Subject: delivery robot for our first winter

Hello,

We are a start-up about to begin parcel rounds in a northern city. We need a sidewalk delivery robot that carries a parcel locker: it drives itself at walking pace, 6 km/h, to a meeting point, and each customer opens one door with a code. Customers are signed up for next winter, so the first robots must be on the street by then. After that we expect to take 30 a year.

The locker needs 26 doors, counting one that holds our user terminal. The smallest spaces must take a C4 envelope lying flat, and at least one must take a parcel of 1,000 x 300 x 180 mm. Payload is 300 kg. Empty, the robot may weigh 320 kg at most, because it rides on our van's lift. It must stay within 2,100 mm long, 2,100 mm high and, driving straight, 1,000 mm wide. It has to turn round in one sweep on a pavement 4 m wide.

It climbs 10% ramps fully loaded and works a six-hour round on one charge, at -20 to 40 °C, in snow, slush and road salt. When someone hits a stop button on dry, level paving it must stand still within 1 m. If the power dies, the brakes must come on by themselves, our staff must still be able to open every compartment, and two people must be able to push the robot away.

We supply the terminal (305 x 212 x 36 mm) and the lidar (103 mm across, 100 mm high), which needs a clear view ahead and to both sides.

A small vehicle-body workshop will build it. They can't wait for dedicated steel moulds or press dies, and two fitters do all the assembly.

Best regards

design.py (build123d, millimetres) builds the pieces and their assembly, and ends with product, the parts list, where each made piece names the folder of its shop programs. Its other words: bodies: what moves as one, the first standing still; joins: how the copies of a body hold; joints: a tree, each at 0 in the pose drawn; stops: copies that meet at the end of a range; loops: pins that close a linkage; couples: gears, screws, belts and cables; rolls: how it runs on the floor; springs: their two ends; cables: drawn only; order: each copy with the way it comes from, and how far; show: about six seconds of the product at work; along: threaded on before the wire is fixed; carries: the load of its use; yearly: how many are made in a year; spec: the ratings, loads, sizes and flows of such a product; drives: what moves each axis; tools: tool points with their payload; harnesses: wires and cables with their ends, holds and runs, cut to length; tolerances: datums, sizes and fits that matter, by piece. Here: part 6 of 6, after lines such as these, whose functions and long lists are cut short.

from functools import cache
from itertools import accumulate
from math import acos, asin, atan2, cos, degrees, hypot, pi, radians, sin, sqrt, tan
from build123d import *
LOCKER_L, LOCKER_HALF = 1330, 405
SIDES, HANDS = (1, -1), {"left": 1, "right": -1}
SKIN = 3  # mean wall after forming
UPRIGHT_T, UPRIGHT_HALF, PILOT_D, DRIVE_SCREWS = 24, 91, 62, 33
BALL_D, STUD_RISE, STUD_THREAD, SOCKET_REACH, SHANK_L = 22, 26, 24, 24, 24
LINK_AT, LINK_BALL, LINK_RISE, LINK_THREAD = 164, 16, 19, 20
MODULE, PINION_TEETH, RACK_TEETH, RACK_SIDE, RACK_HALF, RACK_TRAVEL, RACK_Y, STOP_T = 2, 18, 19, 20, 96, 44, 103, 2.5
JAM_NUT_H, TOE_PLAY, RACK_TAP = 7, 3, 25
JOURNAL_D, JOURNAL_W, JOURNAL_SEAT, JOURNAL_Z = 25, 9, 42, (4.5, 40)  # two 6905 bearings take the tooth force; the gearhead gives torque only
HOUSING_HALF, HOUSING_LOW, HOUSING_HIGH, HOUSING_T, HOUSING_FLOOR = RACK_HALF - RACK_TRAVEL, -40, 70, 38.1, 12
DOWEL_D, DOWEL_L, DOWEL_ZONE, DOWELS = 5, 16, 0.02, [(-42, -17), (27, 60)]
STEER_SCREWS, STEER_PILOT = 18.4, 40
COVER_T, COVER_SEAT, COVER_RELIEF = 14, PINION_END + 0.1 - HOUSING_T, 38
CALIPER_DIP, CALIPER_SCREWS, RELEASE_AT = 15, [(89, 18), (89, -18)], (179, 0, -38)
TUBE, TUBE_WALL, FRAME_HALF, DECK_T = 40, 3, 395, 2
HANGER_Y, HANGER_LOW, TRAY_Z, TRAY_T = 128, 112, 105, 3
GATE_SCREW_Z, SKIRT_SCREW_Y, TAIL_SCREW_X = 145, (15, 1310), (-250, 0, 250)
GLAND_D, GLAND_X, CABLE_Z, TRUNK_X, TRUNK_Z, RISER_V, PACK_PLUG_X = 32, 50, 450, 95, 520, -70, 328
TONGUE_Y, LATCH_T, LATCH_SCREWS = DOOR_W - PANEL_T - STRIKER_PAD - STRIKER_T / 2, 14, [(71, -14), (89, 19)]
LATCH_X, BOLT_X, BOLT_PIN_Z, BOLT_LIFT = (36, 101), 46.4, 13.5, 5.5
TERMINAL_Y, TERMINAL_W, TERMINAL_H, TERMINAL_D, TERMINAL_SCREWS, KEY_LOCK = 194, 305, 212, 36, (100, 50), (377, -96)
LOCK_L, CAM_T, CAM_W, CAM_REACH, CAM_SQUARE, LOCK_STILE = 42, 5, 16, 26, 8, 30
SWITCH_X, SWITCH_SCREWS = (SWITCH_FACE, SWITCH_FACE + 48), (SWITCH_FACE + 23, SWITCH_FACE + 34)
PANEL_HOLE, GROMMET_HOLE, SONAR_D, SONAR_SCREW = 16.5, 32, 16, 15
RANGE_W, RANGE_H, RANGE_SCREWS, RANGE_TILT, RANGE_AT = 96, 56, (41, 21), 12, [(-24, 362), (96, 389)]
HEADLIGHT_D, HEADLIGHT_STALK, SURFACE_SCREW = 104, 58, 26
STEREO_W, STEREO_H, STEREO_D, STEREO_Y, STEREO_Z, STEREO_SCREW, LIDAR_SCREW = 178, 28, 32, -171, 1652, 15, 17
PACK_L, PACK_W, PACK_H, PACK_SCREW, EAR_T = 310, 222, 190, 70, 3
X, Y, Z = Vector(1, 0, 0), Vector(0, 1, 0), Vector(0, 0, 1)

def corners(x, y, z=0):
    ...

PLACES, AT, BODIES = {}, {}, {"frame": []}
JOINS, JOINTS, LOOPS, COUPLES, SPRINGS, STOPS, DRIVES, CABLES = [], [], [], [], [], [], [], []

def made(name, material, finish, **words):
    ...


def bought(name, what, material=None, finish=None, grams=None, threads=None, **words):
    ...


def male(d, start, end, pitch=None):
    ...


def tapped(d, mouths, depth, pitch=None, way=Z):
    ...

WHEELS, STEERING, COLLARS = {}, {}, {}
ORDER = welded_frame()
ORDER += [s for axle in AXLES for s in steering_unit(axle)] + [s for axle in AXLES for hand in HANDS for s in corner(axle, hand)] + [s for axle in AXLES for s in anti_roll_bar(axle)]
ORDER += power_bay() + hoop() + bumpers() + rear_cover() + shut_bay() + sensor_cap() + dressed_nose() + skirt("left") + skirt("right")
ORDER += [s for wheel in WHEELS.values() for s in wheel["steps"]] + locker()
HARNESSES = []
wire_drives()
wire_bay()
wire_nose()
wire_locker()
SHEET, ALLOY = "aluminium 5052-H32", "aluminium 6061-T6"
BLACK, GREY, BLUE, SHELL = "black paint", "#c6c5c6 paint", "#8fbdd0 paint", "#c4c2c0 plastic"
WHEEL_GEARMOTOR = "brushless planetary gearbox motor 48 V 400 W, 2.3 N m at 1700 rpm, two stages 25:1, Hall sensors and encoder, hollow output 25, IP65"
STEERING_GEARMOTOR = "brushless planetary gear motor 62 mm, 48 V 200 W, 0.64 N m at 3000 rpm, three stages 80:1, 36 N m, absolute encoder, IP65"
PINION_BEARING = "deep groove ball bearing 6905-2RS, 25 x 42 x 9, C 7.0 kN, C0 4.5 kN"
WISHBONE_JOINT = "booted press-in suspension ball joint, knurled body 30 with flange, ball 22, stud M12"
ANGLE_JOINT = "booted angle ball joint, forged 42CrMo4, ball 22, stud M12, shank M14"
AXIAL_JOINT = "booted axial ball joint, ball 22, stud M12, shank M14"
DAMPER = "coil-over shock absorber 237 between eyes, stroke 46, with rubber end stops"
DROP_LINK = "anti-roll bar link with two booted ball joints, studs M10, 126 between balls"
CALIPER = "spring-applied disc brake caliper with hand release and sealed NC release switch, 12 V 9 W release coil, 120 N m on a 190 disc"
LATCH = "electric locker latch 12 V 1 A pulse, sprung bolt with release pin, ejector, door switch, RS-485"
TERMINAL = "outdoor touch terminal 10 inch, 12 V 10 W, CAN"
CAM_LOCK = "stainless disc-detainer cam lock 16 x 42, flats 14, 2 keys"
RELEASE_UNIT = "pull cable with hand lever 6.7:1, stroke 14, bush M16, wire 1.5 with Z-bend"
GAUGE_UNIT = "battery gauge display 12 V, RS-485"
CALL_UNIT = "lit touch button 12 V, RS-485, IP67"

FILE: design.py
HEADLIGHT_UNIT = "bullet LED headlight 4 inch, 12 V 10 W, M16 stud with locating peg"
STOP_UNIT = "emergency stop button 16 mm, 30 mm head, twist release, 2 NC, locating peg, M8 socket"
LIDAR_UNIT = "32-beam lidar scanner, PoE 12 W, IP67"
STUD_THREAD_M16 = male(16, Z * 0, Z * -16, 1)
SONAR_THREADS = tapped(3, [(s * SONAR_SCREW, 0, -SKIN) for s in SIDES], -7)

product = {
    "name": "Sidewalk parcel locker delivery robot",
    "yearly": 30,
    "pieces": {
        **bought("Cap screw M5x16", "ISO4762 M5x16"),
        **bought("Cap screw M5x20", "ISO4762 M5x20"),
        **bought("Cap screw M5x40", "ISO4762 M5x40"),
        **bought("Cap screw M5x50", "ISO4762 M5x50"),
        **bought("Cap screw M6x60", "ISO4762 M6x60"),
        **bought("Cap screw M8x20", "ISO4762 M8x20"),
        **bought("Cap screw M8x25", "ISO4762 M8x25"),
        **bought("Cap screw M8x35", "ISO4762 M8x35"),
        **bought("Cap screw M8x45", "ISO4762 M8x45"),
        **bought("Button screw M3x8", "ISO7380 M3x8"),
        **bought("Button screw M3x12", "ISO7380 M3x12"),
        **bought("Nylon patch screw M4x8", "ISO7380 M4x8"),
        **bought("Button screw M4x12", "ISO7380 M4x12"),
        **bought("Nylon patch screw M5x10", "ISO7380 M5x10"),
        **bought("Button screw M5x20", "ISO7380 M5x20"),
        **bought("Wide washer M4", "washer ISO 7093, size 4, A2", "stainless steel 304", "stainless steel", 0.8),
        **bought("Wide washer M5", "washer ISO 7093, size 5, A2", "stainless steel 304", "stainless steel", 1.2),
        **bought("Wide washer M8", "washer ISO 7093, size 8, A2", "stainless steel 304", "stainless steel", 6.3),
        **bought("Wide washer M16", "washer ISO 7093, size 16, A2", "stainless steel 304", "stainless steel", 41),
        **bought("Washer M10", "ISO7089 M10"),
        **bought("Washer M12", "ISO7089 M12"),
        **bought("Lock nut M3", "ISO10511 M3"),
        **bought("Lock nut M8", "ISO7040 M8"),
        **bought("Lock nut M10", "ISO7040 M10"),
        **bought("Lock nut M12", "ISO7040 M12"),
        **bought("Clinch nut M5", "CLINCH M5"),
        **bought("Standoff", "STANDOFF M3x10"),
        **bought("Rivet nut M5", "blind rivet nut M5, flat head, sheet 0.5-3, steel", "zinc steel", "zinc steel", 2, tapped(5, [(0, 0, -6.5)], -5.5)),
        **bought("Rivet nut M8", "blind rivet nut M8, flat head, sheet 0.5-3, steel", "zinc steel", "zinc steel", 6.7, tapped(8, [(0, 0, -8.5)], -8)),
        **made("Wishbone", ALLOY, "#77797c anodised aluminium"),
        **bought("Wishbone joint", WISHBONE_JOINT, "steel", "zinc steel", 90),
        **bought("Wishbone joint stud", WISHBONE_JOINT, "steel", "zinc steel", 80, male(12, Z * STUD_RISE, Z * (STUD_RISE + STUD_THREAD))),
        **bought("Joint circlip", "shaft circlip DIN 471 30 x 1.5, groove 28.6 x 1.6", "spring steel", "blackened spring steel", 3.3, flexible=True),
        **made("Upright", ALLOY, "black anodised aluminium"),
        **made("Steering arm", "structural steel S355", "zinc steel"),
        **bought("Ball joint socket", ANGLE_JOINT, "steel", "blackened steel", 95, male(14, X * SOCKET_REACH, X * (SOCKET_REACH + SHANK_L))),
        **bought("Ball joint stud", ANGLE_JOINT, "steel", "zinc steel", 80, male(12, Z * STUD_RISE, Z * (STUD_RISE + STUD_THREAD))),
        **bought("Axial joint socket", AXIAL_JOINT, "steel", "blackened steel", 95, male(14, Z * -SOCKET_REACH, Z * -(SOCKET_REACH + SHANK_L))),
        **bought("Axial joint stud", AXIAL_JOINT, "steel", "zinc steel", 80, male(12, Z * STUD_RISE, Z * (STUD_RISE + STUD_THREAD))),
        **bought("Pivot bush", "flanged plain bush 16 x 18 x 17, flange 24, plastic", "filled pa6 with solid lubricant", "dark grey plastic", 1.6),
        **made("Pivot sleeve", "stainless steel 304", "stainless steel"),
        **made("Damper sleeve", "stainless steel 304", "stainless steel"),
        **bought("Pivot shim", "shim washer pack 12 x 24, leaves of 0.1 to 1, 2 thick as drawn, A2", "stainless steel 304", "stainless steel", 5.3),
        **bought("Pivot pin", "shoulder screw ISO 7379 12 x 150, M10, class 12.9", "alloy steel", "zinc steel", 160, male(10, Z * -150, Z * -166)),
        **bought("Eye screw", "shoulder screw ISO 7379 10 x 45, M8, class 12.9", "alloy steel", "zinc steel", 43, male(8, Z * -45, Z * -59)),
        **bought("Damper body", DAMPER, "aluminium", "black anodised aluminium", 260, male(36, Z * 31, Z * 70, 1.5)),
        **bought("Damper rod", DAMPER, "steel", "chrome", 240),
        **bought("Spring seat", "coil-over spring seat nut M36 x 1.5", "aluminium", "black anodised aluminium", 45, tapped(36, [(0, 0, -7)], 12, 1.5)),
        **bought("Seat lock nut", "coil-over lock nut M36 x 1.5", "aluminium", "black anodised aluminium", 12, tapped(36, [(0, 0, 0)], 5, 1.5)),
        **made("Coil spring", "spring steel", BLACK),
        **made("Anti-roll bar", "alloy steel 42CrMo4", BLACK),
        **bought("Bar bush", "anti-roll bar bush half, bore 16, polyurethane", "TPU", "black rubber", 19),
        **bought("Bar strap", "anti-roll bar bush strap 32, holes 62 apart", "zinc steel", "zinc steel", 90),
        **bought("Drop link", DROP_LINK, "steel", BLACK, 110),
        **bought("Drop link stud", DROP_LINK, "steel", "zinc steel", 38, male(10, Z * LINK_RISE, Z * (LINK_RISE + LINK_THREAD))),
        **made("Tie rod", "steel C45", "zinc steel"),
        **bought("Jam nut", "thin nut ISO 4035 M14", "zinc steel", "zinc steel", 13, tapped(14, [(0, 0, 0)], JAM_NUT_H)),
        **bought("Stop washer", "ISO7089 M12"),
        **made("Rack", "steel C45", "zinc steel"),
        **made("Pinion", "alloy steel 42CrMo4", "zinc steel"),
        **bought("Pinion key", "parallel key DIN 6885 A 5 x 5 x 25", "steel C45", "steel", 4.7),
        **bought("Pinion bearing inner", PINION_BEARING, "steel", "steel", 15),
        **bought("Pinion bearing outer", PINION_BEARING, "steel", "steel", 27),
        **made("Rack yoke", "phosphor bronze", "bronze"),
        **bought("Yoke screw", "ISO4026 M10x40"),
        **bought("Yoke nut", "ISO4035 M10"),
        **bought("Cover dowel", "ISO2338 5x16"),
        **made("Rack housing", ALLOY, "dark grey anodised aluminium"),
        **made("Boot collar", ALLOY, "dark grey anodised aluminium"),
        **bought("Rack boot", "steering rack bellows, cuffs 39 and 20, 80 to 180 long", "EPDM rubber", "black rubber", 45),
        **bought("Boot clip", "stepless ear clip 45, band 7 x 0.6", "stainless steel 304", "stainless steel", 5),
        **made("Rack cover", ALLOY, "dark grey anodised aluminium"),
        **bought("Steering motor", STEERING_GEARMOTOR, "aluminium", "black paint", 1500, tapped(5, corners(STEER_SCREWS, STEER_SCREWS), -9.5)),
        **bought("Steering shaft", STEERING_GEARMOTOR, "steel", "steel", 300),
        **made("Bearing carrier", ALLOY, "black anodised aluminium"),
        **made("Axle", "alloy steel 42CrMo4", "zinc steel"),
        **bought("Axle key", "parallel key DIN 6885 A 8 x 7 x 36", "steel C45", "steel", 15),
        **bought("Hub key", "parallel key DIN 6885 A 8 x 7 x 28", "steel C45", "steel", 11.5),
        **bought("Wheel bearing inner", "BEARING 6205"),
        **bought("Wheel bearing outer", "BEARING 6205"),
        **made("Inner spacer", "steel C45", "zinc steel"),
        **made("Outer spacer", ALLOY, "aluminium"),
        **bought("Circlip", "bore circlip DIN 472 52 x 2, groove 55 x 2.15", "spring steel", "blackened spring steel", 8.768, flexible=True),
        **bought("Shaft seal", "rotary shaft seal 35 x 52 x 7, type A, nbr", "rubber", "black rubber", 17.9),
        **made("Hub", "steel C45", "zinc steel"),
        **bought("Washer M20", "ISO7089 M20"),
        **bought("Centre lock nut", "all-metal lock nut M20 x 1.5, low", "zinc steel", "zinc steel", 36, tapped(20, [(0, 0, 0)], 10, 1.5)),
        **bought("Brake disc", "hat brake disc 190 x 4, 5 holes on 80", "stainless steel 420", "blackened steel", 1050),
        **bought("Brake caliper", CALIPER, "aluminium", "#c0281e paint", 950, tapped(8, [(*p, UPRIGHT_T) for p in CALIPER_SCREWS], 14)),
        **bought("Brake release", CALIPER, "steel", "blackened steel", 55),
        **bought("Gearbox case", WHEEL_GEARMOTOR, "steel", "black paint", 1150, tapped(8, corners(DRIVE_SCREWS, DRIVE_SCREWS), -15)),
        **bought("Gearbox output", WHEEL_GEARMOTOR, "steel", "steel", 750),
        **bought("Wheel motor stator", WHEEL_GEARMOTOR, "aluminium", "black paint", 1450),
        **bought("Wheel motor rotor", WHEEL_GEARMOTOR, "steel", "nickel", 700),
        **made("Wheel centre", ALLOY, "black paint"),
        **bought("Rim", "spun rim hoop 13 x 2.75, aluminium 6061, with valve hole", ALLOY, "aluminium", 1500),
        **bought("Tyre", "tubeless pneumatic tyre 100/70-13, reinforced, winter tread, load index 53, 206 kg", "rubber", "black rubber", 2900),
        **bought("Tyre valve", "snap-in tyre valve for a hole of 11.3, angled, with cap", "rubber", "black rubber", 12),
        **made("Left rail", ALLOY, BLACK),
        **made("Right rail", ALLOY, BLACK),
        **made("Front member", ALLOY, BLACK),
        **made("Axle member", ALLOY, BLACK),
        **made("Member boss", ALLOY, BLACK),
        **made("Bar bearer", ALLOY, BLACK),
        **made("Bay member", ALLOY, BLACK),
        **made("Tail member", ALLOY, BLACK),
        **made("Keel", ALLOY, BLACK),
        **made("Hanger", ALLOY, BLACK),
        **made("Hatch lug", ALLOY, BLACK),
        **made("Nose lug", ALLOY, BLACK),
        **made("Inner bulkhead", ALLOY, BLACK),
        **made("Outer bulkhead", ALLOY, BLACK),
        **made("Battery tray", SHEET, BLACK),
        **made("Battery gate", SHEET, GREY),
        **made("Bay", SHEET, BLACK),
        **made("Bay end", SHEET, BLACK),
        **made("Port cover", SHEET, BLACK),
        **made("Port gasket", "foam", "black rubber"),
        **made("Controller gasket", "foam", "black rubber"),
        **made("Deck", SHEET, BLACK),
        **made("Apron seal", "foam", "black rubber"),
        **made("Deck seal", "foam", "black rubber"),
        **made("Bay lid", SHEET, BLACK),
        **made("Front bay lid", SHEET, BLACK),
        **made("Bay lid gasket", "foam", "black rubber"),
        **made("Front bay lid gasket", "foam", "black rubber"),
        **made("Nose strut", ALLOY, BLACK),
        **made("Nose brace", ALLOY, BLACK),
        **made("Tail strut", ALLOY, BLACK),
        **made("Tail knee", ALLOY, BLACK),
        **made("Bumper beam", ALLOY, BLACK),
        **made("Nose bracket", ALLOY, BLACK),
        **made("Tail bracket", ALLOY, BLACK),
        **made("Front bumper", ALLOY, GREY),
        **made("Rear bumper", ALLOY, GREY),
        **bought("Front bumper plug", "ribbed tube plug 50 x 30, wall 3, grey", "LDPE", SHELL, 9),
        **bought("Rear bumper plug", "ribbed tube plug 30 x 30, wall 3, grey", "LDPE", SHELL, 6),
        **bought("Keel plug", "ribbed tube plug 40 x 40, wall 3, black", "LDPE", "black plastic", 10),
        **made("Hoop foot", ALLOY, BLACK),
        **made("Hoop post", ALLOY, BLACK),
        **made("Hoop bar", ALLOY, BLACK),
        **made("Hoop pad", ALLOY, BLACK),
        **made("Equipment plate", SHEET, BLACK),
        **made("Locker floor", SHEET, BLUE),
        **made("Locker roof", SHEET, BLUE),
        **made("Front wall", SHEET, BLUE),
        **made("Front partition", SHEET, BLUE),
        **made("Partition", SHEET, BLUE),
        **made("Rear wall", SHEET, BLUE),
        **made("Front spine", SHEET, "aluminium"),
        **made("Middle spine", SHEET, "aluminium"),
        **made("Rear spine", SHEET, "aluminium"),
        **made("Right front shelf", SHEET, "aluminium"),
        **made("Right middle shelf", SHEET, "aluminium"),
        **made("Right rear shelf", SHEET, "aluminium"),
        **made("Left middle shelf", SHEET, "aluminium"),
        **made("Left rear shelf", SHEET, "aluminium"),
        **made("Middle letter shelf", SHEET, "aluminium"),
        **made("Rear letter shelf", SHEET, "aluminium"),
        **made("Middle letter back", SHEET, "aluminium"),
        **made("Rear letter back", SHEET, "aluminium"),
        **made("Right front door frame", SHEET, BLUE),
        **made("Right middle door frame", SHEET, BLUE),
        **made("Right rear door frame", SHEET, BLUE),
        **made("Left front door frame", SHEET, BLUE),
        **made("Left middle door frame", SHEET, BLUE),
        **made("Left rear door frame", SHEET, BLUE),
        **made("Front door gasket", "foam", "black rubber"),
        **made("Rear door gasket", "foam", "black rubber"),
        **made("Tall door gasket", "foam", "black rubber"),
        **made("Half door gasket", "foam", "black rubber"),
        **made("Hinge lug", ALLOY, BLUE),
        **made("Rail tab", ALLOY, BLUE),
        **made("Hinge rod", "stainless steel 304", "stainless steel"),
        **bought("Rod plug", "ribbed EPDM plug for a hole of 6.5", "EPDM rubber", "grey rubber", 0.3),
        **made("Letter door", SHEET, BLUE),
        **made("Small door", SHEET, BLUE),
        **made("Medium door", SHEET, BLUE),
        **made("Large door", SHEET, BLUE),
        **made("Bulky door", SHEET, BLUE),
        **made("Half door", SHEET, BLUE),
        **made("Tall door", SHEET, BLUE),
        **made("Terminal door", SHEET, BLUE),
        **made("Bulky stile", ALLOY, BLUE),
        **made("Half stile", ALLOY, BLUE),
        **made("Tall stile", ALLOY, BLUE),
        **made("Terminal stile", ALLOY, BLUE),
        **made("Hinge block", ALLOY, "aluminium"),
        **made("Door stay", "stainless steel 304", "stainless steel"),
        **bought("Stay screw", "shoulder screw DIN 923 M5 x 3, A2, with nylon patch", "stainless steel 304", "stainless steel", 3.9, male(5, Z * 0, Z * -7)),
        **made("Stay bracket", SHEET, "aluminium"),
        **made("Striker", "stainless steel 304", "stainless steel"),
        **made("Striker pad", SHEET, "aluminium"),
        **bought("Door bush", "flanged plain bush 6 x 8 x 8, flange 12, plastic", "filled pa6 with solid lubricant", "dark grey plastic", 0.34),
        **made("Front lock rail", SHEET, BLACK),
        **made("Lock rail", SHEET, BLACK),
        **made("Left lock rail", SHEET, BLACK),
        **bought("Latch case", LATCH, "zinc steel", "zinc steel", 140, [t for x, z in LATCH_SCREWS for t in tapped(4, [(x, -7, z)], LATCH_T, way=Y)]),
        **bought("Latch bolt", LATCH, "stainless steel 304", "stainless steel", 7),
        **made("Front release bar", "stainless steel 304", "stainless steel"),
        **made("Release bar", "stainless steel 304", "stainless steel"),
        **made("Left release bar", "stainless steel 304", "stainless steel"),
        **made("Bar guide", ALLOY, "aluminium"),
        **made("Cable stop", ALLOY, "aluminium"),
        **made("Release bracket", SHEET, BLUE),
        **bought("Release ferrule", "conduit end M6 for a control cable of 5, crimped on", "brass", "nickel", 4, male(6, Z * 0, Z * -11)),
        **bought("Release bush", RELEASE_UNIT, "zinc", "nickel", 75, STUD_THREAD_M16),
        **bought("Release lever", RELEASE_UNIT, "aluminium", "#c0281e paint", 35),
        **bought("Terminal", TERMINAL, "PC-ABS", "black plastic", 1100, tapped(4, corners(*TERMINAL_SCREWS), 9)),
        **bought("Terminal screen", TERMINAL, "glass", "#12365c plastic", 150),
        **bought("Key lock", CAM_LOCK, "stainless steel 304", "stainless steel", 34, male(16, Z * 0, Z * (0.1 - LOCK_L), 1)),
        **bought("Key lock plug", CAM_LOCK, "stainless steel 304", "blackened steel", 34, tapped(5, [(0, 0, 0.2 - LOCK_L - CAM_T)], 10)),
        **made("Key lock cam", "stainless steel 304", "stainless steel"),
        **made("Lock keeper", "stainless steel 304", "stainless steel"),
        **bought("Door switch", "flat inductive proximity sensor 12 V, PNP, range 6", "PBT", "black plastic", 14, tapped(3, [(x, 0, 0) for x in SWITCH_SCREWS], 8, way=Y)),
        **made("Nose", "ASA", SHELL),
        **made("Cap", "ASA", SHELL),
        **made("Left skirt", "ASA", SHELL),
        **made("Right skirt", "ASA", SHELL),
        **made("Hatch", "ASA", SHELL),
        **made("Rear cover", SHEET, GREY),
        **made("Nose header", SHEET, "aluminium"),
        **made("Sensor mast", SHEET, GREY),
        **made("Cap floor", SHEET, GREY),
        **made("Brow seal", "foam", "black rubber"),
        **made("Wall seal", "foam", "black rubber"),
        **made("Eye window", "acrylic", "#77797b plastic"),
        **made("Window tape", "foam", "black rubber"),
        **made("Range window", "acrylic", "black plastic"),
        **made("Number plate", "acrylic", "white plastic"),
        **bought("Eye display", "outdoor LED matrix display 32 x 64, 6 mm pitch, 12 V 12 W, CAN", "PC", "#66686a plastic", 480),
        **bought("Sonar", "ultrasonic sensor 40 kHz, 12 V, RS-485, IP67", "PBT", "black plastic", 18, SONAR_THREADS),
        **bought("Side sonar", "potted ultrasonic sensor 40 kHz, 12 V, RS-485, with a sealed M8 socket, IP67", "PBT", "black plastic", 22, SONAR_THREADS),
        **bought("Tail sonar", "potted ultrasonic sensor 40 kHz, 12 V, RS-485, with sealed M8 sockets in and out, IP67", "PBT", "black plastic", 30, SONAR_THREADS),
        **bought("Face camera", "wide-angle USB camera, IP67 lens", "aluminium", "black plastic", 25, SONAR_THREADS),
        **bought("Range sensor", "time-of-flight range sensor, 12 V, RS-485", "ABS", "black plastic", 55, tapped(3, corners(*RANGE_SCREWS), -8)),
        **bought("Battery gauge", GAUGE_UNIT, "PC", "black plastic", 50),
        **bought("Battery gauge screen", GAUGE_UNIT, "glass", "#4f7a5c plastic", 8),
        **bought("Depth camera", "short-range USB depth camera, IP65", "aluminium", "black plastic", 60, tapped(4, [(s * SURFACE_SCREW, 0, 0) for s in SIDES], 7)),
        **bought("Stereo camera", "USB stereo camera, 120 mm base, with inertial sensor, IP66", "aluminium", "black plastic", 170, tapped(4, [(s * STEREO_SCREW, 0, 0) for s in SIDES], 7)),
        **bought("Call button", CALL_UNIT, "PC", "white plastic", 70, tapped(4, [(s * SURFACE_SCREW, 0, 0) for s in SIDES], 7)),
        **bought("Call button lens", CALL_UNIT, "PC", "#2f4f40 plastic", 5),
        **bought("Headlight", HEADLIGHT_UNIT, "aluminium", "chrome", 330, STUD_THREAD_M16),
        **bought("Headlight lens", HEADLIGHT_UNIT, "PC", "white plastic", 45),
        **bought("Indicator", "amber LED marker lamp 12 V 1 W, M16 stud", "PC", "#d9822b plastic", 22, STUD_THREAD_M16),
        **bought("Tail lamp", "red LED tail lamp 12 V 2 W, M16 stud", "PC", "#b01818 plastic", 70, STUD_THREAD_M16),
        **bought("Beacon", "amber LED beacon 12 V 6 W, M16 stud", "PC", "#e07a14 plastic", 190, STUD_THREAD_M16),
        **bought("Aerial", "LTE stub aerial, M16 stud, SMA", "ASA", "black plastic", 90, STUD_THREAD_M16),
        **bought("GNSS aerial", "GNSS patch aerial, self-adhesive", "ASA", "black plastic", 50),
        **bought("Coax elbow", "angled SMA bulkhead adapter, M10 x 0.75, IP67", "brass", "nickel", 16, male(10, Z * 0, Z * -12, 0.75)),
        **bought("Coax nut", "panel nut M10 x 0.75", "brass", "nickel", 1.5, tapped(10, [(0, 0, 0)], 2.5, 0.75)),
        **bought("Stop button", STOP_UNIT, "pa6", "#e0a020 plastic", 12, STUD_THREAD_M16),
        **bought("Stop button head", STOP_UNIT, "pa6", "#d03a1e plastic", 6),
        **bought("Key switch", "key switch 16 mm, flats 14, 1 NO, 12 V 2 A, IP65", "zinc", "chrome", 25, STUD_THREAD_M16),
        **bought("Charge socket", "charge socket 60 V 15 A, 2 poles and 2 pilot pins that part first, flats 14, with cap, IP67", "pa6", "black plastic", 30, STUD_THREAD_M16),
        **bought("Panel nut", "panel nut M16 x 1, 20 across flats", "brass", "nickel", 5, tapped(16, [(0, 0, 0)], 4, 1)),
        **bought("Lidar", LIDAR_UNIT, "aluminium", "aluminium", 850, tapped(4, corners(LIDAR_SCREW, LIDAR_SCREW), 8)),
        **bought("Lidar window", LIDAR_UNIT, "PC", "black plastic", 80),
        **made("Power board", "FR4", "green"),
        **made("Safety board", "FR4", "green"),
        **made("Nose board", "FR4", "green"),
        **made("Lock board", "FR4", "green"),
        **bought("Battery pack", "LiFePO4 battery pack 48 V 30 Ah, 15 cells, with BMS protection and current limit for parallel use, charge counter on isolated CAN, thermistor and heater, IP65, sealed M23 socket 2 + 4 poles, 50 A, IP67", "aluminium", "dark grey paint", 16500, tapped(5, [(FRAME_HALF + 1, s * PACK_SCREW, GATE_SCREW_Z - TRAY_Z - TRAY_T) for s in SIDES], 10, way=-X)),
        **bought("Motor controller", "three-channel brushless servo controller 48 V, 3 x 25 A peak, supply limit 22 A (33 A for 10 s), brake chopper, CAN, safe torque off, brake outputs, looped-through interlock, IP67 hybrid motor sockets with 3 power and 11 signal contacts", "aluminium", "black anodised aluminium", 1700),
        **bought("Contactor", "sealed DC contactor 80 V 100 A, coil 12 V 3 W", "PBT", "black plastic", 200),
        **bought("Converter", "DC-DC converter 48 V to 12 V, 25 A, remote on, potted", "aluminium", "aluminium", 750),
        **bought("Brake resistor", "aluminium-cased brake resistor 3.3 ohm 600 W, IP65, with thermal cut-out", "aluminium", "aluminium", 1400),
        **bought("Computer", "fanless GPU computer 12 V 40 W, CAN, USB, Ethernet, audio amplifier", "aluminium", "black anodised aluminium", 1800),
        **bought("Router", "LTE router with RTK GNSS receiver and PoE output, 12 V 18 W", "aluminium", "aluminium", 350),
        **bought("Speaker", "boxed loudspeaker 4 ohm 5 W", "ABS", "black plastic", 140),
        **bought("Board rest", "self-adhesive board support post, 8 high", "pa6", "white plastic", 0.5),
        **bought("Cable gland", "split cable gland M32 x 1.5, insert for 9 to 10", "pa6", "black plastic", 28, male(GLAND_D, Z * 0, Z * -15, 1.5)),
        **bought("Gland nut", "gland lock nut M32 x 1.5", "pa6", "black plastic", 5, tapped(GLAND_D, [(0, 0, 0)], 7, 1.5)),
        **bought("Bulkhead grommet", "slit rubber grommet 26 in a hole of 32, plate 8", "rubber", "black rubber", 6),
        **bought("Grommet", "rubber grommet 26 in a hole of 32, sheet 2", "rubber", "black rubber", 4),
        **bought("Lead seal", "slit EPDM sealing grommet 10 in a hole of 32, sheet 2", "EPDM rubber", "black rubber", 7),
        **bought("Loom seal", "slit EPDM sealing grommet 12 in a hole of 32, sheet 2", "EPDM rubber", "black rubber", 7),
        **bought("Sonar seal", "EPDM sealing grommet 11, for the body of an M8 plug, in a hole of 20, sheet 3", "EPDM rubber", "black rubber", 2),
        **bought("Vent plug", "snap-in membrane vent for a hole of 12, IP67", "TPU", "black rubber", 1.3),
        **bought("Bonnet plug", "blind EPDM grommet for a hole of 12, sheet 3", "EPDM rubber", "grey rubber", 1.3),
        **bought("Tie mount", "self-adhesive cable tie mount 19 x 19", "pa6", "black plastic", 0.8),
    },
    "bodies": BODIES,
    "joins": JOINS,  # welds are TIG seams on the frame and wheels, stitch and plug welds on the locker
    "joints": JOINTS,
    "loops": LOOPS,
    "couples": COUPLES,
    "springs": SPRINGS,
    "stops": STOPS,
    "cables": CABLES,
    "drives": DRIVES,
    "rolls": {"along": [0, -1, 0], "wheels": [[f"{name} wheel", wheel["tyre"]] for name, wheel in WHEELS.items()]},
    "tools": [{"on": "Right middle shelf-1", "at": [0, LOCKER_L / 2, AT["Right middle shelf-1"].position.Z], "payload_kg": 300}],
    "carries": [{"on": ["Locker floor-1"], "newtons": 2940}, {"on": ["Right middle shelf-1"], "newtons": 150}],
    # 48 V: two packs meet at the power board's fuses; two contactors in series feed the two controllers, each of which drives two wheel motors with
    # their brakes and one steering motor. A relay precharges them; a DC relay, worked by the charger's pilot, connects the charge socket. The rear
    # controller's chopper burns what the packs won't take. Each pack reports charge, current and faults on CAN; on one pack the controllers halve their limit.
    # The key switch starts the converter. 12 V, 16 A in all: converter > safety board (4.3 A; either stop loop drops a contactor and a forcibly guided relay,
    # and with it precharge, brake release and enable; a brake released by hand drops a relay too; tail lamps, side and rear sonars)
    # > nose board (9.3 A; sensors, lamps, eyes, computer, router) > lock board (2.4 A; latches, terminal, its door's switch, beacon).
    "harnesses": HARNESSES,
    # Dowel holes and bearing seat are cut in one set-up, so any cover fits any housing.
    "tolerances": {piece: {"datums": [[0, HOUSING_LOW + 4, face], [0, -JOURNAL_SEAT / 2, bore]],
                           "features": [{"at": [*at, face + way * DOWEL_L / 4], "size": "H7", "position": DOWEL_ZONE} for at in DOWELS]}
                   for piece, face, way, bore in (("Rack housing", HOUSING_T, -1, JOURNAL_Z[0] + JOURNAL_W / 2), ("Rack cover", 0, 1, COVER_SEAT / 2))},
    "order": ORDER,  # cap screws and ball joints go into their tapped holes with medium thread lock
    "show": [
        {"move": {"roll": 700}, "seconds": 1.5},
        {"move": {"front steering": -RACK_TRAVEL, "rear steering": -RACK_TRAVEL}, "seconds": 0.7},
        {"move": {"front steering": RACK_TRAVEL, "rear steering": RACK_TRAVEL}, "seconds": 1.1},
        {"move": {"front steering": 0, "rear steering": 0}, "seconds": 0.6},
        {"move": {"right door B6 latch": BOLT_LIFT, "right door A1 latch": BOLT_LIFT}, "seconds": 0.2},
        {"move": {"right door B6": 95, "right door A1": 95}, "seconds": 1.2},
        {"move": {"right door B6": 0, "right door A1": 0}, "seconds": 1},
        {"move": {"right door B6 latch": 0, "right door A1 latch": 0}, "seconds": 0.2},
    ],
    "spec": {"size": [871, 1845, 1854], "grams": 250000, "volts": 48, "watts": 400, "run_hours": 6, "use": "vehicle, outdoor", "celsius": [-20, 40]},
}
